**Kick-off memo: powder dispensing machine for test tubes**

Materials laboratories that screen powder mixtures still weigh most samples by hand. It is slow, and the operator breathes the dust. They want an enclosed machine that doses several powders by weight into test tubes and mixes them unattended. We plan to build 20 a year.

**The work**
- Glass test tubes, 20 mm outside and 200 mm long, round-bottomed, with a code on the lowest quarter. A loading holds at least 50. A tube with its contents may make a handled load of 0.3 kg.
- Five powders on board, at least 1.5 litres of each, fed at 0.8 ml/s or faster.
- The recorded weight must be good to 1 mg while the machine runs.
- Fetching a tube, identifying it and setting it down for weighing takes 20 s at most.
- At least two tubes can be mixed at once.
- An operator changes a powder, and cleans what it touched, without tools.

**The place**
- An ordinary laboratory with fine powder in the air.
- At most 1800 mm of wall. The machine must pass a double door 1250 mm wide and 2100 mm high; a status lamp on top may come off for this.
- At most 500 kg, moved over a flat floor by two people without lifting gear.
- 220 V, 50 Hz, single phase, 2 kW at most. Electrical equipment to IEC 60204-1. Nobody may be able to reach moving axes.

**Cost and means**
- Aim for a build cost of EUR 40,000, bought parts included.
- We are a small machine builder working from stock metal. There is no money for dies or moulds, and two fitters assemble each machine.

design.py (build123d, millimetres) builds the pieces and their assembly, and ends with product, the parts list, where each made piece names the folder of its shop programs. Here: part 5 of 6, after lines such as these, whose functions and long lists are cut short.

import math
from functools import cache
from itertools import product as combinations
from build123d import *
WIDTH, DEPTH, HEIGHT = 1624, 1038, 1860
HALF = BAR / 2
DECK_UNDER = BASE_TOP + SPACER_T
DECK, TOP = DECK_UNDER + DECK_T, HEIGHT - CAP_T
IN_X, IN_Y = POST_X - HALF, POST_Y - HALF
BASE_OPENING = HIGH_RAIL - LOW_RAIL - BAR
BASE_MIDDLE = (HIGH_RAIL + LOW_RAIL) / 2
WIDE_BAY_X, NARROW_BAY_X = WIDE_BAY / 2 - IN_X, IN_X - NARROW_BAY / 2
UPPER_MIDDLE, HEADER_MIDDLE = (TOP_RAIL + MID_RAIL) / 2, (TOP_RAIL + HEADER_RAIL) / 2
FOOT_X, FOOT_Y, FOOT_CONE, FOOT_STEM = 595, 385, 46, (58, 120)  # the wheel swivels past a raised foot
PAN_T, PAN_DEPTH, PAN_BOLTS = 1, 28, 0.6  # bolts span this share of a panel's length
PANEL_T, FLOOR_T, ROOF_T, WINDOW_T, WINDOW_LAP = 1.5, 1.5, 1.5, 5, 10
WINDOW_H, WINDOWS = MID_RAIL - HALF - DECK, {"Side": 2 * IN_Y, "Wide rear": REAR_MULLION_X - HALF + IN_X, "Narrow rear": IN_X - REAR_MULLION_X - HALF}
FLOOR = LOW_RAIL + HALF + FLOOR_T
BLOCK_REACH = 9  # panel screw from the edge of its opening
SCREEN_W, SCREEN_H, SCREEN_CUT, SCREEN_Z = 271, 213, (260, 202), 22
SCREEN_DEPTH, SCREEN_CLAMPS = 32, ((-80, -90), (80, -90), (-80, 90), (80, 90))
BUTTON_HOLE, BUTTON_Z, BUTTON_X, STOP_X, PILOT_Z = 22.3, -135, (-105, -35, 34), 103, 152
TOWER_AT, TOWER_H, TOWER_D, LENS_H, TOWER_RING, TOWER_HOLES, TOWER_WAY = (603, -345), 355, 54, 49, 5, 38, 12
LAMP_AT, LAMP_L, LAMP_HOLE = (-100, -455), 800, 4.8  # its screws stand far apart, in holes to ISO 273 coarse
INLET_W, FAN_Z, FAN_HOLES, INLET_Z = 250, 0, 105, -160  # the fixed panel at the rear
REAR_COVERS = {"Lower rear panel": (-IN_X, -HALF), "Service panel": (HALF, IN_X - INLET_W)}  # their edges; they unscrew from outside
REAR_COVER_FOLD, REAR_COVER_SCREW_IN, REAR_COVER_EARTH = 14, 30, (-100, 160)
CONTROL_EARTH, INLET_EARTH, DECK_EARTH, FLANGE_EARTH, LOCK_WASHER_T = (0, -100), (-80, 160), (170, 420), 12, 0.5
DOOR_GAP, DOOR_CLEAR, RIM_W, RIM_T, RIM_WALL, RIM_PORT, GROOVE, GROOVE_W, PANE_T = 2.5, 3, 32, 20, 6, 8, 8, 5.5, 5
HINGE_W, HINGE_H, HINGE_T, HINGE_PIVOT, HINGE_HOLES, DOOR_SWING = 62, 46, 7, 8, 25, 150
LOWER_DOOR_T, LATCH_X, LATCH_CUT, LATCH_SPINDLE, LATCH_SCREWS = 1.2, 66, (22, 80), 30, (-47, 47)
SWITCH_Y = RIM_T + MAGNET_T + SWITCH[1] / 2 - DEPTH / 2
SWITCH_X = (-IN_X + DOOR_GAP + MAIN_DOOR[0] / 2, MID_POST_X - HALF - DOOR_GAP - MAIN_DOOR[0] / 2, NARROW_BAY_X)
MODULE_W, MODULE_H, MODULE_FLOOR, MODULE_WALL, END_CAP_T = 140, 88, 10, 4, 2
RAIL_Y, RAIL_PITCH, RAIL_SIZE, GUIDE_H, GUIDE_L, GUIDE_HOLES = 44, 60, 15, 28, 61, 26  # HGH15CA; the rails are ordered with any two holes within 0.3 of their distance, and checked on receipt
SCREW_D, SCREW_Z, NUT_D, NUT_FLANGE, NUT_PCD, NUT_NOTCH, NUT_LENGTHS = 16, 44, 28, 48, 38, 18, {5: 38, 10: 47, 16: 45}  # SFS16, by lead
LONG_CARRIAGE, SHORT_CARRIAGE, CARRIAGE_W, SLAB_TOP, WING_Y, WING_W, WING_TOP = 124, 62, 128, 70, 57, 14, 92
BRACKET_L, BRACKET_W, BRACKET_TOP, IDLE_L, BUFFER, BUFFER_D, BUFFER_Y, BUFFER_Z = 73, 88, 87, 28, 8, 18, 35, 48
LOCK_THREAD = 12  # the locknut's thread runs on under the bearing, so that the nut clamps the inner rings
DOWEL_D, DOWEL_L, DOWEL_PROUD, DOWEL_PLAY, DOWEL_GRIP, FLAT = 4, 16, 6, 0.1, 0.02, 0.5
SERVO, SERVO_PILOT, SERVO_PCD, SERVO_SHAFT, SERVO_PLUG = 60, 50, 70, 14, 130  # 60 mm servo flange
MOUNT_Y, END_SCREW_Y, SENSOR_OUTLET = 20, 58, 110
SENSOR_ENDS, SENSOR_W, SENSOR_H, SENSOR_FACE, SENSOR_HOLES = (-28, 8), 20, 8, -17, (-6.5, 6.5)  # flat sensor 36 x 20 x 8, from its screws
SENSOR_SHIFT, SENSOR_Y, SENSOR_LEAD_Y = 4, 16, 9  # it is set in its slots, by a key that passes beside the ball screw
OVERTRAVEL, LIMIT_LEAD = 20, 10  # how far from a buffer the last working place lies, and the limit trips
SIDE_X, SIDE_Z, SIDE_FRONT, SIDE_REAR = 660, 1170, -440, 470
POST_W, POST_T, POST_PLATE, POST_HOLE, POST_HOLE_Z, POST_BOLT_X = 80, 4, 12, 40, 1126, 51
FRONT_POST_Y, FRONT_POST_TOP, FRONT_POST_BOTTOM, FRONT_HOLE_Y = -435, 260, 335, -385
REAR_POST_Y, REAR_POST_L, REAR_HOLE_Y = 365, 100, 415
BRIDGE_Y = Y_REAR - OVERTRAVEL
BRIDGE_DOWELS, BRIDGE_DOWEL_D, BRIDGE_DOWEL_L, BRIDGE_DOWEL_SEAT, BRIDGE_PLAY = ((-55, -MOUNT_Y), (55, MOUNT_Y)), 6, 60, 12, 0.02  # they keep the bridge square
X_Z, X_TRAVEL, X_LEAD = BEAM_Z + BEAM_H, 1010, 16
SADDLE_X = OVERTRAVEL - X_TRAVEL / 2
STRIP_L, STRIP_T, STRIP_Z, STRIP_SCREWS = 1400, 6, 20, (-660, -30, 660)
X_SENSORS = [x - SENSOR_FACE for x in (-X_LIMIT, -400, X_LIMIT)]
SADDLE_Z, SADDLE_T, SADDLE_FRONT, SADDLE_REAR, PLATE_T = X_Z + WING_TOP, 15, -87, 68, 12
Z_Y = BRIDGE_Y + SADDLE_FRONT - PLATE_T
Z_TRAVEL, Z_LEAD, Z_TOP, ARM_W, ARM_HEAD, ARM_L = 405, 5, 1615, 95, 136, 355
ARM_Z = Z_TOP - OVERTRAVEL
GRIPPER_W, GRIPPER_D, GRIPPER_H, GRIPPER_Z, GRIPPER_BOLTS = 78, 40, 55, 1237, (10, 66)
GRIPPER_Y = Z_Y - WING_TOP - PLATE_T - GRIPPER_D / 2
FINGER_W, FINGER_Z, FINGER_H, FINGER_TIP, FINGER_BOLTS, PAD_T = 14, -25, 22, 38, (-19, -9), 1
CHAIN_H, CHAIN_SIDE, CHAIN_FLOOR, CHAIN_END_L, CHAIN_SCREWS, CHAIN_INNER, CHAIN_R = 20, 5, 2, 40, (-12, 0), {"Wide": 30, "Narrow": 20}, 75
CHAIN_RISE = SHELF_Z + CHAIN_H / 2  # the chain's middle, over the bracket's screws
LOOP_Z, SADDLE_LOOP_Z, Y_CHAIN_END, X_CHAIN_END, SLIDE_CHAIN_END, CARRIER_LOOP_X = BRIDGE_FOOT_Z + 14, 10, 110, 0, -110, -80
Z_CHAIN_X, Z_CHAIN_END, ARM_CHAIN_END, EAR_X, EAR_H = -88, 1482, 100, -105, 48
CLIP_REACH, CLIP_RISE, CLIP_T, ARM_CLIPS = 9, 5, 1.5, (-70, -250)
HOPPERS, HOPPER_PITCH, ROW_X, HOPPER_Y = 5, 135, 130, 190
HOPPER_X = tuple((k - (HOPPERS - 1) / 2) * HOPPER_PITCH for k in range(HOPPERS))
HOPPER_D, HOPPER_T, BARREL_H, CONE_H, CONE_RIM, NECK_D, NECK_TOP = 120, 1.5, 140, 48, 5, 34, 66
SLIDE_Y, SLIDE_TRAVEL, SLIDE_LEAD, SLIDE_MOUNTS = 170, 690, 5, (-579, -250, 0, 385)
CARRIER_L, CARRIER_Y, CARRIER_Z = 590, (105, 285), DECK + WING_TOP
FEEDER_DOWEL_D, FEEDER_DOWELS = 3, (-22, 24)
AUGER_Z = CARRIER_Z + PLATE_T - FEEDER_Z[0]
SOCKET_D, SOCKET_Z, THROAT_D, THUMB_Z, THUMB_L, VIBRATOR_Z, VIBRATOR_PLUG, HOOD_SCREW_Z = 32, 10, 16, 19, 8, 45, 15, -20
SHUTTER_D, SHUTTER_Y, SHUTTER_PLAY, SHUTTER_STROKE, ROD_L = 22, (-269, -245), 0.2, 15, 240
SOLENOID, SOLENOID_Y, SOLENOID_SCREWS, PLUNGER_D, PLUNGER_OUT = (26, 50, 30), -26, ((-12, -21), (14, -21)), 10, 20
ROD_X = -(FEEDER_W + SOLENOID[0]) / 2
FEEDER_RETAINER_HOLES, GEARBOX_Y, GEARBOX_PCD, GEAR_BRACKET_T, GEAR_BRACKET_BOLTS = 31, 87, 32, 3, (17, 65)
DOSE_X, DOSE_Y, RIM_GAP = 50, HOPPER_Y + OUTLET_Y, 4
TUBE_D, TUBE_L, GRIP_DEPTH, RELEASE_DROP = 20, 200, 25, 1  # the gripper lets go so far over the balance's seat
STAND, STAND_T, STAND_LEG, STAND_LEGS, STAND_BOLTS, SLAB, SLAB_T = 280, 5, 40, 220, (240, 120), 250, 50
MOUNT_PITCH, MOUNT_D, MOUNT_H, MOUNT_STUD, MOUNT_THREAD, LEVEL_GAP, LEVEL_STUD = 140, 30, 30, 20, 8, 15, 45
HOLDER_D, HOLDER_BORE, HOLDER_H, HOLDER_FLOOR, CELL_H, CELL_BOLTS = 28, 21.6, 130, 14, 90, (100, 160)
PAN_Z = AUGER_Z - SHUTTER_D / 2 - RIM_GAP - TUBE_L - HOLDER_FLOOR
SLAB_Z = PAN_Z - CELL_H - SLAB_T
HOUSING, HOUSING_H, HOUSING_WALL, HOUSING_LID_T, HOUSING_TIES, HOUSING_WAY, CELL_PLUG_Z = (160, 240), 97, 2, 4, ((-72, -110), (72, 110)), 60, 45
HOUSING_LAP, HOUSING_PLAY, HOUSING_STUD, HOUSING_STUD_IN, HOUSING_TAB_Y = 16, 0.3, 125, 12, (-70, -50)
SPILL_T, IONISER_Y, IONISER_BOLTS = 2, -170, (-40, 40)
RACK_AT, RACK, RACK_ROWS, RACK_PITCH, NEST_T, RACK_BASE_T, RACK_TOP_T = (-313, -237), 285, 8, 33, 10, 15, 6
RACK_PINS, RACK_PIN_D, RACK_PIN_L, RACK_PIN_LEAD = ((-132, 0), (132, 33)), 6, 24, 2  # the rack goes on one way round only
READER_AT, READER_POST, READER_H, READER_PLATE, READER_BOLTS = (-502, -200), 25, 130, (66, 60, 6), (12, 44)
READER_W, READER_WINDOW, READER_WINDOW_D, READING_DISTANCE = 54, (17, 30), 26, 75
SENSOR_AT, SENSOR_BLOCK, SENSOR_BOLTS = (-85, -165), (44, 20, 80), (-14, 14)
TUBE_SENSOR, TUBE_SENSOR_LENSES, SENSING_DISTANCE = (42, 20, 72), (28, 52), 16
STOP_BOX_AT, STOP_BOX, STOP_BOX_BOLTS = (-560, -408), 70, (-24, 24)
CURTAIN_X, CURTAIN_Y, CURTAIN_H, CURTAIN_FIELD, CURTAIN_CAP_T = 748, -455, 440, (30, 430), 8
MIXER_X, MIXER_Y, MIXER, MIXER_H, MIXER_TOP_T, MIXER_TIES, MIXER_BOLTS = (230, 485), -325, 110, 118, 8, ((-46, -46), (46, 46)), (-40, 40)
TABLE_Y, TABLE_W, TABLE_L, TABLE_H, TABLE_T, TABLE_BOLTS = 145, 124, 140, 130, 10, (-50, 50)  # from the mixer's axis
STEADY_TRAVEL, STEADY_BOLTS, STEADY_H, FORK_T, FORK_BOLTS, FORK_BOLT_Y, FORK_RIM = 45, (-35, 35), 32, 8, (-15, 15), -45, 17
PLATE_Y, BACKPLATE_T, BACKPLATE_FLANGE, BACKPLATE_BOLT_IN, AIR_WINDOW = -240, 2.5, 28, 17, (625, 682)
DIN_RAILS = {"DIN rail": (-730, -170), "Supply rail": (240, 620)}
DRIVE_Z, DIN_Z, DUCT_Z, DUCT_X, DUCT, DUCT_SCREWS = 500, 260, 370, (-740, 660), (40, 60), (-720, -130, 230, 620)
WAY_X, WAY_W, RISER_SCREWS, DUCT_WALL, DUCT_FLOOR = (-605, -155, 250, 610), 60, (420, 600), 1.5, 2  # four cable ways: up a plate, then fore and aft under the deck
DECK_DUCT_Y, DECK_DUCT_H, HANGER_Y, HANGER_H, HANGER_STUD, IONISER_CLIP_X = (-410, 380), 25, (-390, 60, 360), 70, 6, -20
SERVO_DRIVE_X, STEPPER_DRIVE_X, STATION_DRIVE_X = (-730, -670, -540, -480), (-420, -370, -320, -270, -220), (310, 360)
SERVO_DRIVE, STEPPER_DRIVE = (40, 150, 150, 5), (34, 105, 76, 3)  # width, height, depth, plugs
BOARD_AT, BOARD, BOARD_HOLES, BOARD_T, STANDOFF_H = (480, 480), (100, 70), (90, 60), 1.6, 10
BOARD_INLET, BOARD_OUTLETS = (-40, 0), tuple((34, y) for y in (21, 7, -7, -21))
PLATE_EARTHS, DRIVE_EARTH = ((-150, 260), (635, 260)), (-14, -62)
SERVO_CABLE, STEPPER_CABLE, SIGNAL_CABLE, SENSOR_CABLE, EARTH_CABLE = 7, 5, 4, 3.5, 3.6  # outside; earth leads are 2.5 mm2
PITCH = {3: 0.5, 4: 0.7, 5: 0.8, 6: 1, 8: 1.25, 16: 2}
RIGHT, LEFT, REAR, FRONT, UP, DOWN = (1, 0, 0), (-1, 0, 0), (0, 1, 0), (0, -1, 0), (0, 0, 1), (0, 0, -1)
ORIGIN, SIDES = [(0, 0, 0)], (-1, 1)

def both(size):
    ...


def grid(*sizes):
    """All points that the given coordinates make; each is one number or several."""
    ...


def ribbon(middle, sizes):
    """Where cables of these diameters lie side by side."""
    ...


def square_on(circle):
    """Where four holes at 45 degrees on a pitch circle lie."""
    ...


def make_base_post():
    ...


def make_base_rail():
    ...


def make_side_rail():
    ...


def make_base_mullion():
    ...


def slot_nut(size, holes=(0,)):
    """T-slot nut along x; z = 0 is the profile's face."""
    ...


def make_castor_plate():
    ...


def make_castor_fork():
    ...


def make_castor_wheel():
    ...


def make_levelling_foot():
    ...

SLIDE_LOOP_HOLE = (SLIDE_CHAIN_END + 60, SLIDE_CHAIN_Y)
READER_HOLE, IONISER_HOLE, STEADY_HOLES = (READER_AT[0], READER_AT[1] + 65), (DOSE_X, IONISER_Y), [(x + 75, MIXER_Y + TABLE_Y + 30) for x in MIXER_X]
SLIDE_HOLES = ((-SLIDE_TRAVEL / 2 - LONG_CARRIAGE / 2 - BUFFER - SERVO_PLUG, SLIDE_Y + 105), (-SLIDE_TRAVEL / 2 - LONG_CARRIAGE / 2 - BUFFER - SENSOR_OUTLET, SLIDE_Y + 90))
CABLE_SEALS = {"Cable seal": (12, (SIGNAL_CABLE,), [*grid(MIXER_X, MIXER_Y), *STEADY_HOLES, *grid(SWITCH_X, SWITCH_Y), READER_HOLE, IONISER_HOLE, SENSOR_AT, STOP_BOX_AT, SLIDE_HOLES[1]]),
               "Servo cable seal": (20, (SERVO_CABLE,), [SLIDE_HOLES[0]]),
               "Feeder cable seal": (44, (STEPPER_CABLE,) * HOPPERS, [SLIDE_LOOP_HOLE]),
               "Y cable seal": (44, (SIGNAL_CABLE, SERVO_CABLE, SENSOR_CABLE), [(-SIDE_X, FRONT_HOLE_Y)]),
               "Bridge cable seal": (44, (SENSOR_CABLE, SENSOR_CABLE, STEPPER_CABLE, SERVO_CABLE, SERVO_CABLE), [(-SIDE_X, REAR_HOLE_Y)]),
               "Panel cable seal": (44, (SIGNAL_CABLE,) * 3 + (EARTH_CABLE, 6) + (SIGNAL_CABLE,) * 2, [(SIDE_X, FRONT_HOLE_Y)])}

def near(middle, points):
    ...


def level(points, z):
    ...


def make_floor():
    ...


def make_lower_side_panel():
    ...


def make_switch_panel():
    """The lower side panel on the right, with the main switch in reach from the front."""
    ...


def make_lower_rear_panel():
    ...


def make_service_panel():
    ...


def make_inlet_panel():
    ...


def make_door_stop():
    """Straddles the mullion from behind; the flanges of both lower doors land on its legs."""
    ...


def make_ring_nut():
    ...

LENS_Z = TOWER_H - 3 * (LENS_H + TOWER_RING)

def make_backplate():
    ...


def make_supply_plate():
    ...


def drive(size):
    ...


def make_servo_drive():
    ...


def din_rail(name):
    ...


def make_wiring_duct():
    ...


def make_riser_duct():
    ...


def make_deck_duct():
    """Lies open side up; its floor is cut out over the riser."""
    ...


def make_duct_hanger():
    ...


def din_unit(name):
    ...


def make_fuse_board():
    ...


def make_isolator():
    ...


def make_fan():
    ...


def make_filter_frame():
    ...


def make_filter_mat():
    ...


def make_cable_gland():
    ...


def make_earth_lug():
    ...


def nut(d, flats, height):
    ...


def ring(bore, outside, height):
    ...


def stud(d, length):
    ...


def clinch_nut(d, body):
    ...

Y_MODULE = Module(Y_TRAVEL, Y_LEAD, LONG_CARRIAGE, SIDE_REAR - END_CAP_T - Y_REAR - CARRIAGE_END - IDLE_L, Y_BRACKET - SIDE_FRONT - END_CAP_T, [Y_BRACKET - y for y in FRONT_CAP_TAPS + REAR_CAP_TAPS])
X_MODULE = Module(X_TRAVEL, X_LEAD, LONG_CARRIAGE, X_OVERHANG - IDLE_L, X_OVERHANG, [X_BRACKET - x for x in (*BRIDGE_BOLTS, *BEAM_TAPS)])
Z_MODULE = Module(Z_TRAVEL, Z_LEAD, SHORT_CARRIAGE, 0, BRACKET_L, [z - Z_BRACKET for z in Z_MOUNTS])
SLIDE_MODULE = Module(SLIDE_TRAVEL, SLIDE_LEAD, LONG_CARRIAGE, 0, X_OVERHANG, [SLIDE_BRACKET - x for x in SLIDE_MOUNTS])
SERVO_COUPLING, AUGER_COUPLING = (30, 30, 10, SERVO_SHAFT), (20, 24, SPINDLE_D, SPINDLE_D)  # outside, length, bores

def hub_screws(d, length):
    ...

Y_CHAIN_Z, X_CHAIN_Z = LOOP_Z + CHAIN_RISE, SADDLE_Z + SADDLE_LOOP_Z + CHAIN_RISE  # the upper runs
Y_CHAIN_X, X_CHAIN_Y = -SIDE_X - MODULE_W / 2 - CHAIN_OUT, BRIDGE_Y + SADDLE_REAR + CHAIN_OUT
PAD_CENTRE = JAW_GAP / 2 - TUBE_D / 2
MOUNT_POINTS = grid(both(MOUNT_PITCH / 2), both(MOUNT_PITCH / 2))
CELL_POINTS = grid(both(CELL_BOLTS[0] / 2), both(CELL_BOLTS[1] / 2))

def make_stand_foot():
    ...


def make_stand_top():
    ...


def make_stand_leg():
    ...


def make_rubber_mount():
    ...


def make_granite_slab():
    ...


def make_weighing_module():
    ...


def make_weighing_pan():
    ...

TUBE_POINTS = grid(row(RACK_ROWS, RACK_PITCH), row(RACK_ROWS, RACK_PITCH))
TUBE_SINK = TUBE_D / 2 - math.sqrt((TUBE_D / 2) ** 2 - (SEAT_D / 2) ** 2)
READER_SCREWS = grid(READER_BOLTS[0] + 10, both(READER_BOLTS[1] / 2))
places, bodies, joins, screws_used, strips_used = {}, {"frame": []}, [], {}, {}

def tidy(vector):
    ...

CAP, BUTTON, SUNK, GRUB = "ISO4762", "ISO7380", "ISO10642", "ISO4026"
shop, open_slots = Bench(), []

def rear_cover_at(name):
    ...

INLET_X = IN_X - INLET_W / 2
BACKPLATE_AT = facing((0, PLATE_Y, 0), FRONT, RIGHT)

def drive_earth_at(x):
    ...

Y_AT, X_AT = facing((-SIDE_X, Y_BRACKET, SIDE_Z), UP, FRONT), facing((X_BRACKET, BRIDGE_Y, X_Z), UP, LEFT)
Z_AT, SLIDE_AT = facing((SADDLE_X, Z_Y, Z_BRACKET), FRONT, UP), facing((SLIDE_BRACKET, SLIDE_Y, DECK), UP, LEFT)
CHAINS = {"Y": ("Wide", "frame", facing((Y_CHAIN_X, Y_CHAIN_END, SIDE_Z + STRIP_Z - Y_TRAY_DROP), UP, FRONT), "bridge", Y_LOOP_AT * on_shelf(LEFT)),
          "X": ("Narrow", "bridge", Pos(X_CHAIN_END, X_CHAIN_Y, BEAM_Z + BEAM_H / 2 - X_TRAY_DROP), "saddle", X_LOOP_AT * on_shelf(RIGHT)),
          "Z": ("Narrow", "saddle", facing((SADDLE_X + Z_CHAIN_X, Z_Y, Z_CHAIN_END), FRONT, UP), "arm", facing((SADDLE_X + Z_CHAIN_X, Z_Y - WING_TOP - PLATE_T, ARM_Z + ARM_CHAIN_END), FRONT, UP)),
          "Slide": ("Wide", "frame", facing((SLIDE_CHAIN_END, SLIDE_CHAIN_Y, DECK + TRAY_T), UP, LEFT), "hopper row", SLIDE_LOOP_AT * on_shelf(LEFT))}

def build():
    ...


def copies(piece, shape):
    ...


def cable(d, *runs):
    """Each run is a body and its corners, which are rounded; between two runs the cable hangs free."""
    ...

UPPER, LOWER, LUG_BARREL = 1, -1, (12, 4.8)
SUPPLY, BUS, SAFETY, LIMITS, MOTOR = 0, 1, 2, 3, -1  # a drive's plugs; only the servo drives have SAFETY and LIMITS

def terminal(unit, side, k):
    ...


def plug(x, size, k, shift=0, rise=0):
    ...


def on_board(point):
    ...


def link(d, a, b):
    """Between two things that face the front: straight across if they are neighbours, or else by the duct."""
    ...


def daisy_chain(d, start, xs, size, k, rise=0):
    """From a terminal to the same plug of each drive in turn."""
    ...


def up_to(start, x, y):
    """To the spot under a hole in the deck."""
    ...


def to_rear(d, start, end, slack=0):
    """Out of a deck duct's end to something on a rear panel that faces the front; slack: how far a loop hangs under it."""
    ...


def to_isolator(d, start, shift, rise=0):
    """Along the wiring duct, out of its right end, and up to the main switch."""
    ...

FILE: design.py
def earth_cables():
    """Each has a terminal of its own on the earth bar."""
    along, over = LUG_BARREL
    upper, lower = ([terminal("Earth bar", side, k) for k in range(10)] for side in (UPPER, LOWER))
    cables = [to_isolator(EARTH_CABLE, upper[7], 0, 7),
              to_rear(EARTH_CABLE, upper[6], (INLET_X + INLET_EARTH[0] + along, DEPTH / 2 - PAN_T - over, BASE_MIDDLE + INLET_EARTH[1])),
              *(to_rear(EARTH_CABLE, start, *placed(rear_cover_at(name) * Pos(*REAR_COVER_EARTH, PANEL_T), [(along, 0, over)]), 250) for start, name in zip(upper[2:], REAR_COVERS)),
              cable(EARTH_CABLE, "frame", up_to(upper[5], DECK_EARTH[0] + along, DECK_EARTH[1]) + [(DECK_EARTH[0] + along, DECK_EARTH[1], DECK_UNDER - over)]),
              *(link(EARTH_CABLE, start, tuple(*placed(BACKPLATE_AT * drive_earth_at(x), [(along, 0, over)]))) for start, x in zip(lower[1:], SERVO_DRIVE_X)),
              *(link(EARTH_CABLE, start, (x + along, PLATE_Y - over, z)) for start, (x, z) in zip(lower[5:], PLATE_EARTHS)),
              *daisy_chain(EARTH_CABLE, lower[7], (STEPPER_DRIVE_X + STATION_DRIVE_X)[::-1], STEPPER_DRIVE, SUPPLY, -7),
              link(EARTH_CABLE, lower[8], terminal("Mains filter", LOWER, 0)),
              link(EARTH_CABLE, upper[8], terminal("Power supply", UPPER, 2)),
              link(EARTH_CABLE, upper[9], terminal("Power supply", UPPER, 1))]  # its 0 V
    flange = BASE_MIDDLE + BASE_OPENING / 2 - PAN_T - over
    for start, side in zip(upper, SIDES):
        x, y = side * (WIDTH / 2 - FLANGE_EARTH), -side * along
        cables.append(cable(EARTH_CABLE, "frame", up_to(start, x - side * 60, y) + [(x - side * 60, y, flange - 30), (x, y, flange - 30), (x, y, flange)]))
    for name, side, start in (("left", -1, lower[0]), ("right", 1, lower[9])):
        wall, lug = side * (IN_X - 12), side * (IN_X - DOOR_GAP - LOWER_DOOR_T - 2.5)
        cables.append(cable(EARTH_CABLE, "frame", [start, (start[0], -460, start[2]), (start[0], -460, FLOOR + 2), (wall - side * 60, -460, FLOOR + 2), (wall, -400, FLOOR + 2), (wall, -400, BASE_MIDDLE - 120)],
                            f"{name} lower door", [(lug, FLANGE_EARTH + 36 - DEPTH / 2, BASE_MIDDLE), (lug, FLANGE_EARTH + 16 - DEPTH / 2, BASE_MIDDLE)]))
    return cables


def control_cables():
    fan = (INLET_X - FAN_HOLES / 2, DEPTH / 2 - PAN_T - 25, BASE_MIDDLE + FAN_Z + 35)
    branches = [terminal("PLC", LOWER, 0), terminal("Safety relay", UPPER, 4), terminal("Motor relay", LOWER, 0), terminal("Motor relay", LOWER, 2)]
    return [link(5, terminal("Power supply", UPPER, 0), on_board(BOARD_INLET)),
            *(link(4, on_board(outlet), end) for outlet, end in zip(BOARD_OUTLETS, branches)),
            link(4, terminal("Safety relay", UPPER, 1), terminal("Motor relay", UPPER, 1)),
            link(5, terminal("Terminal strip", LOWER, 0), terminal("Safety relay", LOWER, 4)),
            link(4, terminal("Safety relay", LOWER, 3), terminal("Terminal strip", LOWER, 1)),  # frees the guard locks
            link(4, terminal("Safety relay", LOWER, 0), terminal("Contactor", LOWER, 2)),
            link(4, terminal("Safety relay", LOWER, 2), terminal("PLC", LOWER, 3)),
            *daisy_chain(4, terminal("Safety relay", UPPER, 2), SERVO_DRIVE_X[::-1], SERVO_DRIVE, SAFETY),
            link(4, terminal("Safety relay", UPPER, 0), plug(SERVO_DRIVE_X[2], SERVO_DRIVE, LIMITS, -4)),  # the Z brake's 24 V
            *daisy_chain(4, terminal("PLC", LOWER, 1), SERVO_DRIVE_X[::-1], SERVO_DRIVE, BUS),
            *daisy_chain(4, terminal("Motor relay", UPPER, 0), STEPPER_DRIVE_X, STEPPER_DRIVE, SUPPLY),
            *daisy_chain(4, terminal("Motor relay", UPPER, 2), STATION_DRIVE_X, STEPPER_DRIVE, SUPPLY),
            *daisy_chain(4, terminal("PLC", LOWER, 2), STEPPER_DRIVE_X + STATION_DRIVE_X, STEPPER_DRIVE, BUS),
            to_rear(3, terminal("PLC", LOWER, 12), fan)]


def chain_bands():
    bands = []
    for kind, first_body, first, second_body, second in CHAINS.values():
        for y in both((CHAIN_INNER[kind] + CHAIN_SIDE) / 2):
            stub = grid((CHAIN_END_L / 2, CHAIN_END_L), y, CHAIN_H / 2)
            bands.append(cable(8, first_body, placed(first, stub), second_body, placed(second, stub[::-1])))
    return bands


def through_post(start, side, y, out):
    """Up a gantry post, and out of its outer grommet."""
    return up_to(start, side * SIDE_X, y) + [(side * SIDE_X, y, POST_HOLE_Z), (side * out, y, POST_HOLE_Z)]


def placed(at, points):
    return [(at * Pos(p)).position for p in points]


def sensor_links(body, at, m):
    """The lead of each limit sensor joins the one before."""
    return [cable(3, body, placed(at, [(b + SENSOR_ENDS[0], SENSOR_LEAD_Y, MODULE_FLOOR + 3), (a + SENSOR_ENDS[1], SENSOR_LEAD_Y, MODULE_FLOOR + 3)])) for a, b in zip(m.sensors, m.sensors[1:])]


def to_sensors(m):
    w = MODULE_FLOOR + 2.2
    return [(SENSOR_OUTLET, -MODULE_W / 2 - 20, MODULE_FLOOR + 5), (SENSOR_OUTLET, -58, MODULE_FLOOR + 5), (SENSOR_OUTLET, -40, w), (SENSOR_OUTLET, SENSOR_LEAD_Y, w), (m.sensors[-1] + SENSOR_ENDS[1], SENSOR_LEAD_Y, w)]


TO_SERVO = [(SERVO_PLUG, -MODULE_W / 2 - 30, SCREW_Z), (SERVO_PLUG, -42, SCREW_Z)]


def to_curtain(start, side, y):
    x, top = side * CURTAIN_X, DECK + CURTAIN_H + 12
    return cable(4, "frame", through_post(start, side, y, CURTAIN_X) + [(x, y, top + 30), (x, CURTAIN_Y, top + 30), (x, CURTAIN_Y, top)])


def servo_plug(number, k, shift=0):
    return plug(SERVO_DRIVE_X[number - 1], SERVO_DRIVE, k, shift)


def gantry_cables():
    curtain, motor, sensors = ribbon(FRONT_HOLE_Y, CABLE_SEALS["Y cable seal"][1])
    outside, half = SIDE_X + MODULE_W / 2, CHAIN_END_L / 2
    cables = [to_curtain(terminal("Terminal strip", UPPER, 0), -1, curtain),
              cable(SERVO_CABLE, "frame", through_post(servo_plug(1, MOTOR), -1, motor, outside + 30) + placed(Y_AT, TO_SERVO)),
              cable(SENSOR_CABLE, "frame", through_post(servo_plug(1, LIMITS, 6), -1, sensors, outside + 20) + placed(Y_AT, to_sensors(Y_MODULE))),
              *sensor_links("frame", Y_AT, Y_MODULE), *sensor_links("saddle", Z_AT, Z_MODULE)]
    sizes = CABLE_SEALS["Bridge cable seal"][1]
    starts = [servo_plug(2, LIMITS, 6), servo_plug(3, LIMITS, 6), terminal("PLC", UPPER, 4), servo_plug(3, MOTOR), servo_plug(2, MOTOR)]
    offsets, rear = ribbon(0, sizes), X_CHAIN_Y + 2
    base = [through_post(start, -1, REAR_HOLE_Y + k, k - Y_CHAIN_X) + [(Y_CHAIN_X - k, Y_CHAIN_END - CHAIN_END_L, POST_HOLE_Z)] for start, k in zip(starts, offsets)]
    bridge = [[(Y_CHAIN_X - k, BRIDGE_Y - CHAIN_END_L, Y_CHAIN_Z), (Y_CHAIN_X - k, rear + k, Y_CHAIN_Z)] for k in offsets]
    tray = [run + [(X_CHAIN_END + CHAIN_END_L, run[-1][1], Y_CHAIN_Z)] for run in bridge]
    saddle = [[(SADDLE_X + CHAIN_END_L, rear + k, X_CHAIN_Z), (SADDLE_X - 60 - k, rear + k, X_CHAIN_Z), (SADDLE_X - 60 - k, rear + k, 1600)] for k in offsets]
    strip, first, w = (BRIDGE_Y - MODULE_W / 2 - STRIP_T - 4, X_Z + STRIP_Z), X_SENSORS[0] - 10, MODULE_FLOOR + 2.2
    chain_x, edge, face = SADDLE_X + Z_CHAIN_X, SADDLE_X - ARM_W / 2 - CLIP_RISE, Z_Y - WING_TOP - PLATE_T
    up, down, clips, head = Z_Y - CHAIN_H / 2, face - CHAIN_H / 2, face + PLATE_T / 2 - CLIP_REACH, ARM_Z + ARM_CHAIN_END
    gripper = (SADDLE_X - GRIPPER_W / 2 + 6, clips - 4, GRIPPER_Z + GRIPPER_H + 11)
    return cables + [
        cable(sizes[0], "frame", base[0], "bridge", bridge[0] + [(first, bridge[0][1][1], Y_CHAIN_Z), (first, strip[0], Y_CHAIN_Z), (first, strip[0], strip[1] - SENSOR_W / 2)]),
        *(cable(3, "bridge", [(a + SENSOR_ENDS[1], *strip), (b + SENSOR_ENDS[0], *strip)]) for a, b in zip(X_SENSORS, X_SENSORS[1:])),
        cable(sizes[1], "frame", base[1], "bridge", tray[1], "saddle", saddle[1] + placed(Z_AT, [(SERVO_PLUG, SENSOR_LEAD_Y, -20), (SERVO_PLUG - 20, SENSOR_LEAD_Y, w), (Z_MODULE.sensors[-1] + SENSOR_ENDS[1], SENSOR_LEAD_Y, w)])),
        cable(sizes[2], "frame", base[2], "bridge", tray[2],
              "saddle", [saddle[2][0], (chain_x, *saddle[2][0][1:]), (chain_x, up, X_CHAIN_Z), (chain_x, up, Z_CHAIN_END + CHAIN_END_L)],
              "arm", [(chain_x, down, head + CHAIN_END_L), (chain_x, down, head - 2.5 * half), (edge, clips, head - 2.5 * half), (edge, clips, gripper[2]), gripper]),
        cable(sizes[3], "frame", base[3], "bridge", tray[3], "saddle", saddle[3] + placed(Z_AT, [(SERVO_PLUG, -MODULE_W / 2 - 30, -30), *TO_SERVO])),
        cable(sizes[4], "frame", base[4], "bridge", bridge[4] + placed(X_AT, TO_SERVO))]


def hopper_cables():
    (motor_x, motor_y), (sensor_x, sensor_y) = SLIDE_HOLES
    cables = [cable(SERVO_CABLE, "frame", up_to(servo_plug(4, MOTOR), motor_x, motor_y) + [(motor_x, motor_y, DECK + SCREW_Z)] + placed(SLIDE_AT, TO_SERVO[1:])),
              cable(SIGNAL_CABLE, "frame", up_to(servo_plug(4, LIMITS, 6), sensor_x, sensor_y) + placed(SLIDE_AT, to_sensors(SLIDE_MODULE))),
              *sensor_links("frame", SLIDE_AT, SLIDE_MODULE)]
    (x, middle), low, z, bracket = SLIDE_LOOP_HOLE, DECK + 16, CARRIER_Z + PLATE_T / 2 + CHAIN_RISE, ROW_X + CARRIER_LOOP_X
    socket_y, socket_z = HOPPER_Y + GEARBOX_Y + 59, AUGER_Z + 29
    lines = ribbon(middle, [STEPPER_CABLE] * HOPPERS)
    for k, (driver, hopper, y) in enumerate(zip(STEPPER_DRIVE_X, HOPPER_X, (lines[3], lines[4], lines[2], lines[1], lines[0]))):
        at, rear = ROW_X + hopper, socket_y + 36 + 6 * (k == 0)
        turn = [(bracket + 56 - 6 * k, y, z), (bracket + 56 - 6 * k, rear, z)] if at < bracket else [(at, y, z)]
        cables.append(cable(STEPPER_CABLE, "frame", up_to(plug(driver, STEPPER_DRIVE, MOTOR), x, y) + [(x, y, low), (SLIDE_CHAIN_END - CHAIN_END_L, y, low)],
                            "hopper row", [(bracket - CHAIN_END_L, y, z), *turn, (at, rear, z), (at, rear, socket_z + 25), (at, socket_y, socket_z + 25), (at, socket_y, socket_z)]))
        end, height = HOPPER_Y + NECK_D / 2 + 50 + VIBRATOR_PLUG, AUGER_Z + VIBRATOR_Z
        cables.append(cable(3, "hopper row", [(at, end, height), (at, end + 12, height), (at, end + 35, socket_z - 4), (at, socket_y - 7, socket_z - 4)]))
        cables.append(cable(3, "hopper row", [(at + ROD_X, HOPPER_Y + SOLENOID_Y + SOLENOID[1], AUGER_Z + 10), (at + ROD_X, socket_y, socket_z - 4), (at - 8, socket_y, socket_z - 4)]))
    return cables

def deck_cables():
    def rising(start, hole_at, z, reach=(0, 0)):
        return cable(SIGNAL_CABLE, "frame", up_to(start, *hole_at) + [(*hole_at, z)] + level(near(hole_at, [reach]), z) * any(reach))

    cell = (DOSE_X, DOSE_Y + CELL_BOLTS[1] / 2 + 20, SLAB_Z + SLAB_T + CELL_PLUG_Z)
    clip, dip = DECK_UNDER - CLIP_RISE, DECK_UNDER - 20
    ioniser = [(IONISER_CLIP_X - 20, IONISER_Y, clip), (IONISER_CLIP_X + 20, IONISER_Y, clip), (DOSE_X - 28, IONISER_Y, dip), (*IONISER_HOLE, dip), (*IONISER_HOLE, DECK + SPILL_T)]
    return [*(rising(plug(driver, STEPPER_DRIVE, MOTOR, -4), (x, MIXER_Y), DECK) for driver, x in zip(STATION_DRIVE_X, MIXER_X)),
            *(rising(plug(driver, STEPPER_DRIVE, MOTOR, 4), at, DECK + TABLE_H + TABLE_T + 10, (-23, 0)) for driver, at in zip(STATION_DRIVE_X, STEADY_HOLES)),
            *(rising(terminal("Terminal strip", UPPER, 2 + k), (x, SWITCH_Y), DECK) for k, x in enumerate(SWITCH_X)),
            rising(terminal("Terminal strip", UPPER, 1), STOP_BOX_AT, DECK + STOP_BOX - 40),
            rising(terminal("PLC", UPPER, 5), READER_HOLE, DECK + READER_H + 30, (0, -38)),
            rising(terminal("PLC", UPPER, 6), SENSOR_AT, DECK + SENSOR_BLOCK[2]),
            cable(SIGNAL_CABLE, "frame", up_to(terminal("PLC", LOWER, 11), IONISER_CLIP_X - 50, IONISER_Y) + ioniser),  # clipped to the deck, over the balance
            cable(SIGNAL_CABLE, "frame", up_to(terminal("PLC", UPPER, 7), cell[0], cell[1] + 80) + [(cell[0], cell[1] + 80, cell[2]), cell])]


def panel_cables():
    sizes = CABLE_SEALS["Panel cable seal"][1]
    curtain, *lines = ribbon(FRONT_HOLE_Y, sizes)
    out, behind, back_of = SIDE_X + 102, -IN_Y + 24, -DEPTH / 2 + 40
    button_z = UPPER_MIDDLE + BUTTON_Z
    starts = [terminal("PLC", UPPER, 9), terminal("Terminal strip", UPPER, 6), terminal("Earth bar", UPPER, 4), terminal("PLC", UPPER, 8), terminal("PLC", LOWER, 10), terminal("PLC", LOWER, 9)]
    buttons = [(NARROW_BAY_X + x, button_z) for x in BUTTON_X[::-1]] + [(NARROW_BAY_X, UPPER_MIDDLE + PILOT_Z)]
    lug = (NARROW_BAY_X + CONTROL_EARTH[0] + LUG_BARREL[0], -DEPTH / 2 + PANEL_T + LUG_BARREL[1], UPPER_MIDDLE + CONTROL_EARTH[1])

    def enter(y, x, z, end):
        return [(out, y, z), (out, behind, z), (x, behind, z), (x, end, z)]

    ends = [enter(lines[0], buttons[0][0] + 5, button_z - 30, 0)[:3] + [(buttons[0][0] + 5, behind, button_z), (buttons[0][0] + 5, back_of, button_z)],
            enter(lines[1], NARROW_BAY_X + STOP_X, button_z, back_of),
            enter(lines[2], lug[0], lug[2], lug[1]),
            enter(lines[3], NARROW_BAY_X, UPPER_MIDDLE + SCREEN_Z, SCREEN_DEPTH - DEPTH / 2),
            [(out, lines[4], TOP - 12), (LAMP_AT[0] + LAMP_L / 2 + 80, lines[4], TOP - 12), (LAMP_AT[0] + LAMP_L / 2 + 30, LAMP_AT[1], TOP - 12), (LAMP_AT[0] + LAMP_L / 2, LAMP_AT[1], TOP - 12)],
            [(out, lines[5], TOP - 30), (*TOWER_AT, TOP - 30), (*TOWER_AT, TOP + ROOF_T + LENS_Z - 40)]]
    return [to_curtain(terminal("Terminal strip", UPPER, 5), 1, curtain),
            *(cable(d, "frame", through_post(start, 1, y, out) + end) for d, start, y, end in zip(sizes[1:], starts, lines, ends)),
            *(cable(3, "frame", [(a - 5, back_of, za), (a - 5, back_of + 15, za), (b + 5, back_of + 15, zb), (b + 5, back_of, zb)]) for (a, za), (b, zb) in zip(buttons, buttons[1:]))]


# ---- What the pieces are

PROFILE_AL, PLATE_AL, SHEET_AL, STEEL, MILD, GALVANISED = "aluminium 6063-T6", "aluminium 6061-T6", "aluminium 5052-H32", "steel DC01", "mild steel S235", "galvanised steel DX51D"
STAINLESS, WETTED, ACETAL = "stainless steel 304", "stainless steel 316", "acetal (POM)"
BLUE, BLACK, BRIGHT = "#0645a3 paint", "black plastic", "aluminium"
MADE = [
    (PROFILE_AL, BRIGHT, "Base post, Base rail, Side rail, Base mullion, Upper post, Mid post, Rear mullion, Rear rail, Top rail, Top side rail, Roof rail, Header rail, Control rail"),
    (PROFILE_AL, BRIGHT, "Main hinge stile, Main stile, Main door rail, Narrow hinge stile, Narrow stile, Narrow door rail"),
    (PROFILE_AL, BRIGHT, "Y base, Guide base, X base, Z base, Slide base, Bridge beam, Rear post, Sensor strip, Long spacer, Side spacer"),
    (PROFILE_AL, "#33353a paint", "Mixer housing"),
    (SHEET_AL, "#33353a paint", "Mixer cover"),
    (PLATE_AL, BRIGHT, "Deck, Long carriage, Short carriage, Slide carriage, Motor bracket, Idle block, Bridge foot, Saddle, Back plate, Gusset, Arm, Finger, Carrier, Tube holder, Balance collar"),
    (PLATE_AL, BRIGHT, "Front post foot, Rear post foot, Front post head, Rear post head, Rack nest, Rack pillar, Reader post, Reader plate, Sensor block, Mixer top, Table leg, Table top, Door stop"),
    (SHEET_AL, BRIGHT, "Front post side, Front post face, Front post back, Roof, Floor, Backplate, Supply plate, Y tray, X tray, Slide tray, Balance housing, Housing back, Housing lid"),
    (SHEET_AL, BLUE, "Upper rear panel, Lower rear panel, Service panel"),
    (STEEL, BLUE, "Lower side panel, Switch panel, Upper side panel, Inlet panel, Header panel, Control panel, Lower door, Control cover"),
    (MILD, "zinc steel", "Castor plate"),
    (MILD, "dark grey paint", "Stand foot, Stand top, Stand leg"),
    (STAINLESS, "stainless steel", "Y cover, X cover, Z cover, Slide cover, Motor cover, Slide motor cover, End cap, Bearing retainer, Loop bracket, Feeder retainer, Gearmotor bracket, Feeder hood, Spill tray, Draught shield"),
    (STAINLESS, "chrome", "Hopper neck, Hopper cone, Hopper barrel, Hopper lid"),
    (WETTED, "stainless steel", "Feeder body, Feed tube, Auger shaft, Auger spindle"),
    (ACETAL, BLACK, "Rack base, Rack top, Steady fork, Shutter, End plug"),
    ("acrylic", "clear", "Side window, Wide rear window, Narrow rear window"),
    ("PC", "clear", "Main pane, Narrow pane"),
    ("rubber NBR", "black rubber", "Finger pad"),
    ("foam", "light grey plastic", "Lid gasket"),
    ("FR4", "green plastic", "Fuse board"),
]


def threads(d, points, way, depth, male=False, pitch=None):
    """Threads whose mouths lie at the points and look that way."""
    return [{"male": male, "d": d, "pitch": pitch or PITCH[d], "from": list(p), "to": tidy(Vector(p) - Vector(way) * depth)} for p in points]


def bought(name, material, finish, grams, *tapped_holes, **more):
    return {"bought": name, "material": material, "finish": finish, "grams": grams, "threads": [t for group in tapped_holes for t in group]} | more


def standard(name):
    return {"bought": name}


def bought_pieces():
    barrel = threads(22, ORIGIN, UP, 40, True, 1.5)
    guide, tower, latch = "linear guide HGH15CA", "signal tower 24 V 3 W, three lamps", "swing-handle cam latch whose handle locks in its dish, with key"
    screen, curtain, stop = "touchscreen 10 inch 24 V 10 W", "safety light curtain 24 V 3 W", "emergency stop 22 mm, two NC contacts"
    hinge, castor, cell = "zinc hinge 62 x 46 with stop", "swivel castor 75", "weighing module 520 g x 0.1 mg with overload stop, 24 V 3 W"
    gripper, mixer = "electric parallel gripper 30 N, servo motor 24 V 12 W with self-locking gearing, rack and pinion", "vortex drive with orbiting cup, brushless motor 24 V 15 W"
    steady, gearmotor = "electric slide table, stroke 45, stepper motor 24 V 6 W with lead screw", "stepper motor NEMA 17 24 V 1.2 A 0.4 N m with planetary gearbox 5:1"
    solenoid, reader = "pull solenoid 24 V, 40 W to pull in and 4 W to hold, stroke 15, with economiser and return spring", "code reader 24 V 3 W"
    pieces = {name: standard(f"{kind} M{d}x{length}") | ({"finish": "stainless steel"} if kind in (BUTTON, SUNK) else {}) for name, (kind, d, length) in screws_used.items()}
    pieces |= {name: bought(f"slot cover strip 8, cut to {length}", "PVC", BLACK, round(0.025 * length, 1), flexible=True) for name, length in strips_used.items()}
    pieces |= {f"{kind} window gasket": bought("slot gasket 8 for 5 mm panes", "TPE", "light grey plastic", round(0.06 * (opening + 2 * WINDOW_H))) for kind, opening in WINDOWS.items()}
    pieces |= {f"Bearing {size} {part}": standard(f"BEARING {size}") for size in (608, 6000) for part in ("inner", "outer")}
    pieces |= {f"Bearing 7001 {part}": bought("angular contact ball bearing 7001, 12 x 28 x 8", "bearing steel 100Cr6", "steel", grams) for part, grams in (("inner", 7), ("outer", 14))}
    pieces |= {name: bought(f"ribbed sealing plug {d}, pierced for cables of {', '.join(map(str, sizes))}", "rubber EPDM", "black rubber", round(0.014 * d * d)) for name, (d, sizes, _) in CABLE_SEALS.items()}
    pieces |= {f"{kind} chain end": bought(f"drag chain 15 x {inner}, end bracket with strain relief", "PA6-GF30", BLACK, 12) for kind, inner in CHAIN_INNER.items()}
    for name, m in (("Y", Y_MODULE), ("X", X_MODULE), ("Z", Z_MODULE), ("Slide", SLIDE_MODULE)):
        unit = f"ball screw SFS16{m.lead:02d} x {m.run + 53}, ends machined"
        pieces[f"{name} ball screw"] = bought(unit, "steel C45", "steel", round(1.45 * m.run), threads(12, [(26, 0, 0)], RIGHT, LOCK_THREAD, True, 1))
        pieces[f"{name} ball nut"] = bought(unit, "steel C45", "steel", 180)
        pieces[f"{name} rail"] = bought(guide, "steel C45", "steel", round(1.45 * m.rail))
    for watts, grams in (("200 W", 900), ("200 W brake", 1300), ("400 W", 1200)):
        unit = f"servo motor 220 V {watts}, 17-bit encoder"
        pieces[f"Servo {watts}"] = bought(unit, "aluminium A380", "black paint", grams - 250)
        pieces[f"Servo {watts} rotor"] = bought(unit, "steel C45", "steel", 250)
    return pieces | {
        "Slot nut M6": bought("toothed T-slot nut 8 M6", MILD, "zinc steel", 10, threads(6, [(0, 0, -1)], UP, 10.5)),
        "Slot nut M8": bought("toothed T-slot nut 8 M8", MILD, "zinc steel", 9, threads(8, [(0, 0, -1)], UP, 10.5)),
        "Hinge nut": bought("T-slot nut 8, two M5", MILD, "zinc steel", 30, threads(5, grid(both(HINGE_HOLES / 2), 0, -1), UP, 10.5)),
        "Panel block": bought("panel mounting block, slot 8, M4", "PA6-GF30", BLACK, 10, threads(4, [(0, HALF - PANEL_T, BLOCK_REACH)], REAR, 12)),
        "Post cap": bought("profile end cap 40 x 40", "PA6", BLACK, 6),
        "Castor fork": bought(castor, STEEL, "black paint", 400),
        "Castor wheel": bought(castor, "PA6", BLACK, 110),
        "Levelling foot": bought("levelling foot 115, M16", STAINLESS, "chrome", 650, threads(16, [(0, 0, FOOT_STEM[1])], UP, FOOT_STEM[1] - FOOT_STEM[0], True)),
        "Foot nut": standard("ISO4032 M16"),
        "Nut M4": standard("ISO4032 M4"),
        "Nut M8": standard("ISO4032 M8"),
        "Levelling stud": standard(f"ROD M8x{LEVEL_STUD}"),
        "Housing stud": standard(f"ROD M5x{HOUSING_STUD}"),
        "Knurled nut": standard("DIN466 M5"),
        "Shutter rod": standard(f"ROD M4x{ROD_L}") | {"finish": "stainless steel"},
        "Toothed washer": bought("serrated lock washer 4.3, DIN 6798", STAINLESS, "stainless steel", 0.2),
        "Earth stud": standard("STUD M4x10"),
        "Earth lug": bought("tinned ring terminal M4 for 2.5 mm2", "copper", "zinc steel", 1.8),
        "Clinch nut M4": standard("CLINCH M4"),
        "Clinch nut M5": standard("CLINCH M5"),
        "Board standoff": standard("STANDOFF M3x10"),
        "Rack dowel": bought(f"bullet-nosed locating pin {RACK_PIN_D} m6 x {RACK_PIN_L}", "stainless steel 420", "stainless steel", 5),
        "Carriage dowel": standard(f"ISO2338 {DOWEL_D}x{DOWEL_L}"),
        "Bridge dowel": standard(f"ISO2338 {BRIDGE_DOWEL_D}x{BRIDGE_DOWEL_L}"),
        "Feeder dowel": standard(f"ISO2338 {FEEDER_DOWEL_D}x{DOWEL_L}"),
        "Auger clip": standard("DIN6799 7"),
        "Hinge frame leaf": bought(hinge, "zinc", "black paint", 70),
        "Hinge door leaf": bought(hinge, "zinc", "black paint", 55),
        "Latch body": bought(latch, "zinc", "chrome", 180, threads(4, grid(0, LATCH_SCREWS, 0), DOWN, 6)),
        "Latch handle": bought(latch, "zinc", "chrome", 70),
        "Latch cam": bought(latch, STEEL, "zinc steel", 28),
        "Latch key": bought(latch, "brass C260", BLACK, 14),
        "Door switch": bought("coded safety switch 24 V 5 W with monitored bistable guard lock 1000 N and push-to-open catch", "PA6-GF30", BLACK, 180),
        "Door magnet": bought("coded actuator with tongue for a guard lock, hinged doors", "zinc", "black paint", 45),
        "Screen case": bought(screen, "PC-ABS V0", "light grey plastic", 800, threads(4, level(SCREEN_CLAMPS, -SCREEN_DEPTH), DOWN, 10)),
        "Screen clamp": bought("mounting clip for a touchscreen", "PA6-GF30", BLACK, 5),
        "Screen surround": bought(screen, "PC", "#55575c plastic", 30),
        "Screen glass": bought(screen, "PC", "#e8eef2 plastic", 120),
        "Green button": bought("lit push button 22 mm 24 V, green", "PC", "#1fa85a plastic", 30, barrel),
        "Red button": bought("lit push button 22 mm 24 V, red", "PC", "#b0186a plastic", 30, barrel),
        "Stop collar": bought(stop, "PA6", "#f2c418 plastic", 40, barrel),
        "Stop mushroom": bought(stop, "PA6", "#d01818 plastic", 15),
        "Ring nut": bought("ring nut M22 x 1.5", "PA6", BLACK, 2, threads(22, ORIGIN, UP, 6, pitch=1.5)),
        "Stop box": bought("button box 70, one hole", "ABS V0", BLACK, 110, threads(22, [(0, 0, STOP_BOX)], UP, 42, pitch=1.5), threads(4, grid(STOP_BOX_BOLTS, 0, 0), DOWN, 12)),
        "Tower foot": bought(tower, "PA6-GF30", BLACK, 45),
        "Tower pole": bought(tower, PROFILE_AL, BRIGHT, 35),
        "Tower socket": bought(tower, "ABS", BLACK, 70),
        "Tower ring": bought(tower, "ABS", BLACK, 8),
        "Green lens": bought(tower, "PC", "#35c04a plastic", 45),
        "Yellow lens": bought(tower, "PC", "#f5e020 plastic", 45),
        "Red lens": bought(tower, "PC", "#c8202a plastic", 45),
        "Chamber lamp": bought("LED bar 24 V 12 W", PROFILE_AL, "white plastic", 450, threads(4, grid(both(LAMP_L / 2 - 50), 0, 0), UP, 10)),
        "Curtain bar": bought(curtain, PROFILE_AL, "#d8c030 paint", 410, threads(6, ORIGIN, DOWN, 14)),
        "Curtain cap": bought(curtain, "PA6-GF30", BLACK, 10),
        "Curtain window": bought(curtain, "acrylic", BLACK, 30),
        "Servo drive": bought("servo drive 220 V 400 W with quick stop, dynamic brake, safe torque off, limit inputs, brake output and earth screw", "PC-ABS V0", "dark grey plastic", 800,
                              threads(4, [(*DRIVE_EARTH, SERVO_DRIVE[2])], UP, 12)),
        "Stepper driver": bought("stepper driver 24 V 3 A with two auxiliary outputs", "PC-ABS V0", BLACK, 250),
        "Station driver": bought("two-axis motor driver 24 V 3 A", "PC-ABS V0", BLACK, 250),
        **{name: bought(f"top-hat rail 35 x 7.5, cut to {end - start}", GALVANISED, "zinc steel", round(0.35 * (end - start))) for name, (start, end) in DIN_RAILS.items()},
        "Wiring duct": bought("wiring duct 40 x 60", "PVC", "grey plastic", 480),
        "Riser duct": bought(f"wiring duct {WAY_W} x {DUCT[1]}", "PVC", "grey plastic", 110),
        "Deck duct": bought(f"wiring duct {WAY_W} x {DECK_DUCT_H}", "PVC", "grey plastic", 240),
        "Duct hanger": bought(f"hexagon spacer M4 x {HANGER_H}, male and female", PLATE_AL, BRIGHT, 8, threads(4, [(0, 0, HANGER_STUD)], UP, HANGER_STUD, True), threads(4, [(0, 0, -HANGER_H)], DOWN, 10)),
        "Breaker": bought("residual-current breaker 230 V 16 A 30 mA", "PA6 V0", "white plastic", 200),
        "Mains filter": bought("mains filter 250 V 16 A", GALVANISED, "zinc steel", 400),
        "Contactor": bought("contactor 18 A, coil 24 V", "PA6 V0", "grey plastic", 450),
        "Power supply": bought("power supply 230 V to 24 V 10 A", SHEET_AL, BRIGHT, 1000),
        "PLC": bought("PLC 24 V 10 W with motion bus, Ethernet and RS-232", "PC-ABS V0", "dark grey plastic", 600),
        "Safety relay": bought("two-channel safety relay 24 V, two instant and five off-delayed safety contacts", "PA6 V0", "#f2c418 plastic", 300),
        "Motor relay": bought("force-guided relay 24 V, two contacts 8 A", "PA6 V0", "grey plastic", 150),
        "Earth bar": bought("earth terminal blocks 2.5 mm2, twenty", "PA6 V0", "green plastic", 200),
        "Terminal strip": bought("terminal blocks 2.5 mm2, twenty", "PA6 V0", "grey plastic", 180),
        "Isolator": bought("main switch 230 V 20 A", "PA6 V0", "#d01818 plastic", 120, threads(22, ORIGIN, UP, 60, True, 1.5)),
        "Fan": bought("fan 120 mm 24 V 4 W", "PBT-GF30 V0", BLACK, 150, threads(4, grid(both(FAN_HOLES / 2), both(FAN_HOLES / 2), 0), DOWN, 25)),
        "Filter frame": bought("air filter 140 with exchangeable mat", "ABS V0", BLACK, 55),
        "Filter mat": bought("air filter 140 with exchangeable mat", "foam", "grey plastic", 6),
        "Cable clip": bought("cable clip 5, M4", "PA6", BLACK, 1),
        "Cable gland": bought("cable gland M16, clamps 5 to 10", "PA6", BLACK, 8, threads(16, ORIGIN, UP, 8, True, 1.5)),
        "Gland nut": bought("gland locknut M16 x 1.5", "PA6", BLACK, 2, threads(16, ORIGIN, DOWN, 5, pitch=1.5)),
        "Grommet": bought("grommet 40", "rubber EPDM", "black rubber", 5),
        "Roof grommet": bought("grommet 12", "rubber EPDM", "black rubber", 1),
        "Housing grommet": bought("membrane grommet 12", "rubber EPDM", "black rubber", 1),
        "Collar grommet": bought("membrane grommet 60, for a tube of 40", "silicone", "white plastic", 10),
        "Collar seal": bought("O-ring 40 x 2", "silicone", "white plastic", 0.5),
        "Guide block": bought(guide, "steel C45", "steel", 180, threads(4, grid(both(GUIDE_HOLES / 2), both(GUIDE_HOLES / 2), GUIDE_H), UP, 5)),
        "Locknut": bought("bearing locknut M12 x 1", "steel C45", "blackened steel", 10, threads(12, ORIGIN, DOWN, 9, pitch=1)),
        "Servo coupling": bought("disc coupling 30 x 30, bores 10 and 14", PLATE_AL, BRIGHT, 45, threads(4, hub_screws(*SERVO_COUPLING[:2]), RIGHT, 10)),
        "Auger coupling": bought("Oldham coupling 20 x 24 with hollow disc, bores 8, rated 2 N m", PLATE_AL, BRIGHT, 16, threads(4, hub_screws(*AUGER_COUPLING[:2]), RIGHT, 6)),
        "Buffer": bought(f"polyurethane buffer {BUFFER_D} x {BUFFER}, 90 Shore A", "TPU", "black rubber", 2.5),
        "Limit sensor": bought("flat inductive sensor 24 V, 36 x 20 x 8 with slotted holes, 5 mm on all metals", "zinc", "dark grey plastic", 20),
        "Inner limit sensor": bought("flat shielded inductive sensor 24 V, 36 x 20 x 8 with slotted holes in a low tail, face 10, 2 mm on all metals", "zinc", "dark grey plastic", 20),
        "Gripper body": bought(gripper, PLATE_AL, BRIGHT, 520),
        "Gripper pinion": bought(gripper, "steel C45", "steel", 10),
        "Gripper jaw": bought(gripper, PLATE_AL, BRIGHT, 200),
        "Gearmotor": bought(gearmotor, "steel C45", "black paint", 520, threads(3, grid(square_on(GEARBOX_PCD), 0, square_on(GEARBOX_PCD)), FRONT, 7)),
        "Gearmotor shaft": bought(gearmotor, "steel C45", "steel", 30),
        "Solenoid": bought(solenoid, STEEL, "zinc steel", 160),
        "Plunger": bought(solenoid, "free-cutting steel 11SMnPb30", "zinc steel", 30, threads(4, [(0, -PLUNGER_OUT, 0)], FRONT, 14)),
        "Lip seal": bought("shaft seal 8 x 16 x 5 with PTFE lip", "rubber FKM", "black rubber", 1.5),
        "Neck seal": bought("O-ring 29 x 1.5", "silicone", "white plastic", 0.3),
        "Thumb screw": bought("knurled screw M4 x 8 with locking patch", STAINLESS, "stainless steel", 8, threads(4, ORIGIN, UP, 8, True)),
        "Vibrator": bought("vibration motor 24 V 2 W with pipe clip and plug", PLATE_AL, "dark grey paint", 90),
        "Lid knob": bought("knob 20, M5", STAINLESS, "chrome", 25, threads(5, ORIGIN, DOWN, 10)),
        "Filler cap": bought("barbed silicone plug 25", "silicone", "light grey plastic", 18),
        "Rubber mount": bought("rubber mount 30 x 30, M8, 40 Shore", "rubber NR", "black rubber", 50, threads(8, ORIGIN, DOWN, MOUNT_THREAD), threads(8, [(0, 0, MOUNT_H + MOUNT_STUD)], UP, MOUNT_STUD, True)),
        "Granite slab": bought("granite plate 250 x 250 x 50 with inserts", "granite", "dark grey paint", 8500, threads(8, level(MOUNT_POINTS, 0), DOWN, MOUNT_STUD + 3), threads(5, level([*CELL_POINTS, *HOUSING_TIES], SLAB_T), UP, 14)),
        "Weighing module": bought(cell, STAINLESS, "stainless steel", 2800),
        "Weighing pan": bought(cell, STAINLESS, "stainless steel", 45),
        "Ioniser": bought("ioniser 24 V 2 W", "ABS V0", "light grey plastic", 150),
        "Test tube": bought("test tube 20 x 200", "glass", "clear", 32, prop=True),
        "Code reader": bought(reader, "zinc", "#6f6a4a paint", 230, threads(4, level(READER_SCREWS, 0), DOWN, 9)),
        "Reader window": bought(reader, "acrylic", BLACK, 1),
        "Tube sensor": bought("laser sensor for clear objects with background suppression, 24 V 1 W", "zinc", "dark grey paint", 110, threads(4, grid(SENSOR_BOLTS, 0, 0), DOWN, 9)),
        "Mixer motor": bought(mixer, "aluminium A380", "black paint", 420),
        "Mixer rotor": bought(mixer, "steel C45", "steel", 110),
        "Mixer cup": bought(mixer, ACETAL, "black rubber", 20),
        "Steady body": bought(steady, PLATE_AL, BRIGHT, 520, threads(5, grid(0, STEADY_BOLTS, 0), DOWN, 12)),
        "Steady table": bought(steady, PLATE_AL, BRIGHT, 150, threads(4, grid(FORK_BOLTS, FORK_BOLT_Y, STEADY_H), UP, 9)),
    }


def made_pieces():
    return {name: {"folder": name.lower().replace(" ", "_"), "material": material, "finish": finish} for material, finish, names in MADE for name in names.split(", ")}


def over(x, y):
    return {"X": x - SADDLE_X, "Y": y - GRIPPER_Y}


FINGERTIPS = GRIPPER_Z + FINGER_Z - FINGER_TIP
PICK = DECK + NEST_T + RACK_BASE_T - TUBE_SINK + TUBE_L - GRIP_DEPTH - FINGERTIPS
SET_DOWN = PAN_Z + HOLDER_FLOOR + RELEASE_DROP + TUBE_L - GRIP_DEPTH - FINGERTIPS
READ = DECK + READER_H + READER_PLATE[2] + READER_WINDOW[1] + 0.75 * TUBE_L - GRIP_DEPTH - FINGERTIPS  # the code is on the tube's lowest quarter
SENSE = DECK + SENSOR_BLOCK[2] + TUBE_SENSOR_LENSES[0] - TUBE_D + TUBE_L - GRIP_DEPTH - FINGERTIPS  # its round end is under both lenses
PARKED = OVERTRAVEL - SLIDE_TRAVEL / 2 - ROW_X


def dose(number):
    return [{"move": {"hopper slide": DOSE_X - ROW_X - HOPPER_X[number - 1]}, "seconds": 0.4},
            {"move": {f"shutter {number}": SHUTTER_STROKE}, "seconds": 0.1},
            {"move": {f"feed {number}": 720}, "seconds": 0.4, "steady": True},
            {"move": {f"shutter {number}": 0}, "seconds": 0.1}]


SHOW = [
    {"move": over(*near(RACK_AT, TUBE_POINTS)[40]) | {"hopper slide": PARKED}, "seconds": 0.8},
    {"move": {"Z": PICK}, "seconds": 0.4},
    {"move": {"grip": PAD_CENTRE}, "seconds": 0.1},
    {"move": {"Z": 0}, "seconds": 0.4},
    {"move": over(READER_AT[0] + READER_WINDOW[0], READER_AT[1] - READER_W / 2 - READING_DISTANCE), "seconds": 0.3},
    {"move": {"Z": READ}, "seconds": 0.3},
    {"move": {"Z": 0}, "seconds": 0.3},
    {"move": over(SENSOR_AT[0] + TUBE_SENSOR[0] / 2 + SENSING_DISTANCE + TUBE_D / 2, SENSOR_AT[1]), "seconds": 0.4},
    {"move": {"Z": SENSE}, "seconds": 0.2},
    {"move": {"Z": 0}, "seconds": 0.2},
    {"move": over(DOSE_X, DOSE_Y), "seconds": 0.2},
    {"move": {"Z": SET_DOWN}, "seconds": 0.5},
    {"move": {"grip": 0}, "seconds": 0.1},
    {"move": {"Z": 0}, "seconds": 0.5},
    *dose(4),
    *dose(1),
    {"move": over(MIXER_X[1], MIXER_Y) | {"steady 1": STEADY_TRAVEL}, "seconds": 0.6},  # a steady is forward for as long as its mixer holds a tube
    {"move": {"mix 1": 1440, "cup 1": -1440}, "seconds": 0.6, "steady": True},
]

if __name__ == "__main__":
    build()
    assembly = Compound(children=[
        *copies("Base rail", make_base_rail()),  # Base rail
        *copies("Slot nut M8", slot_nut(8)),  # Slot nut M8
        *copies("Slot nut M6", slot_nut(6)),  # Slot nut M6
        *copies("Side rail", make_side_rail()),  # Side rail
        *copies("Base post", make_base_post()),  # Base post
        *copies("Hinge nut", slot_nut(5, both(HINGE_HOLES / 2))),  # Hinge nut
        *copies("Castor plate", make_castor_plate()),  # Castor plate
        *copies("Castor fork", make_castor_fork()),  # Castor fork
        *copies("Castor wheel", make_castor_wheel()),  # Castor wheel
        *copies("Levelling foot", make_levelling_foot()),  # Levelling foot
        *copies("Foot nut", nut(16, 24, 14.8)),  # Foot nut
        places["Floor"][0] * make_floor(),  # Floor-1
        *copies("Clinch nut M4", clinch_nut(4, 7.9)),  # Clinch nut M4
        places["Filter frame"][0] * make_filter_frame(),  # Filter frame-1
        places["Filter mat"][0] * make_filter_mat(),  # Filter mat-1
        *copies("Base mullion", make_base_mullion()),  # Base mullion
        places["Lower side panel"][0] * make_lower_side_panel(),  # Lower side panel-1
        places["Switch panel"][0] * make_switch_panel(),  # Switch panel-1
        places["Lower rear panel"][0] * make_lower_rear_panel(),  # Lower rear panel-1
        places["Service panel"][0] * make_service_panel(),  # Service panel-1
        places["Inlet panel"][0] * make_inlet_panel(),  # Inlet panel-1
        *copies("Earth stud", ring(0, 4, 10)),  # Earth stud
        *copies("Toothed washer", ring(4.3, 8, LOCK_WASHER_T)),  # Toothed washer
        *copies("Earth lug", make_earth_lug()),  # Earth lug
        *copies("Nut M4", nut(4, 7, 3.2)),  # Nut M4
        places["Isolator"][0] * make_isolator(),  # Isolator-1
        *copies("Ring nut", make_ring_nut()),  # Ring nut
        places["Cable gland"][0] * make_cable_gland(),  # Cable gland-1
        places["Gland nut"][0] * nut(16, 22, 5),  # Gland nut-1
        places["Fan"][0] * make_fan(),  # Fan-1
        places["Door stop"][0] * make_door_stop(),  # Door stop-1
        places["Backplate"][0] * make_backplate(),  # Backplate-1
        places["Supply plate"][0] * make_supply_plate(),  # Supply plate-1
        places["Wiring duct"][0] * make_wiring_duct(),  # Wiring duct-1
        *copies("Riser duct", make_riser_duct()),  # Riser duct
        *copies("Deck duct", make_deck_duct()),  # Deck duct
        *copies("Duct hanger", make_duct_hanger()),  # Duct hanger
        *copies("Board standoff", ring(3, 4.2, STANDOFF_H)),  # Board standoff
        places["Fuse board"][0] * make_fuse_board(),  # Fuse board-1
        *copies("Servo drive", make_servo_drive()),  # Servo drive
        *copies("Stepper driver", drive(STEPPER_DRIVE)),  # Stepper driver
        *copies("Station driver", drive(STEPPER_DRIVE)),  # Station driver
        places["DIN rail"][0] * din_rail("DIN rail"),  # DIN rail-1
        places["Supply rail"][0] * din_rail("Supply rail"),  # Supply rail-1
        places["Breaker"][0] * din_unit("Breaker"),  # Breaker-1
        places["Mains filter"][0] * din_unit("Mains filter"),  # Mains filter-1
        places["Contactor"][0] * din_unit("Contactor"),  # Contactor-1
        places["Power supply"][0] * din_unit("Power supply"),  # Power supply-1
        places["PLC"][0] * din_unit("PLC"),  # PLC-1
        places["Safety relay"][0] * din_unit("Safety relay"),  # Safety relay-1
        places["Motor relay"][0] * din_unit("Motor relay"),  # Motor relay-1
        places["Terminal strip"][0] * din_unit("Terminal strip"),  # Terminal strip-1
        places["Earth bar"][0] * din_unit("Earth bar"),  # Earth bar-1
        places["Stand foot"][0] * make_stand_foot(),  # Stand foot-1
        *copies("Stand leg", make_stand_leg()),  # Stand leg
        places["Stand top"][0] * make_stand_top(),  # Stand top-1
        places["Granite slab"][0] * make_granite_slab(),  # Granite slab-1
        *copies("Rubber mount", make_rubber_mount()),  # Rubber mount

        places["Weighing module"][0] * make_weighing_module(),  # Weighing module-1
        places["Weighing pan"][0] * make_weighing_pan(),  # Weighing pan-1
        *copies("Levelling stud", stud(8, LEVEL_STUD)),  # Levelling stud
        *copies("Nut M8", nut(8, 13, 6.8)),  # Nut M8
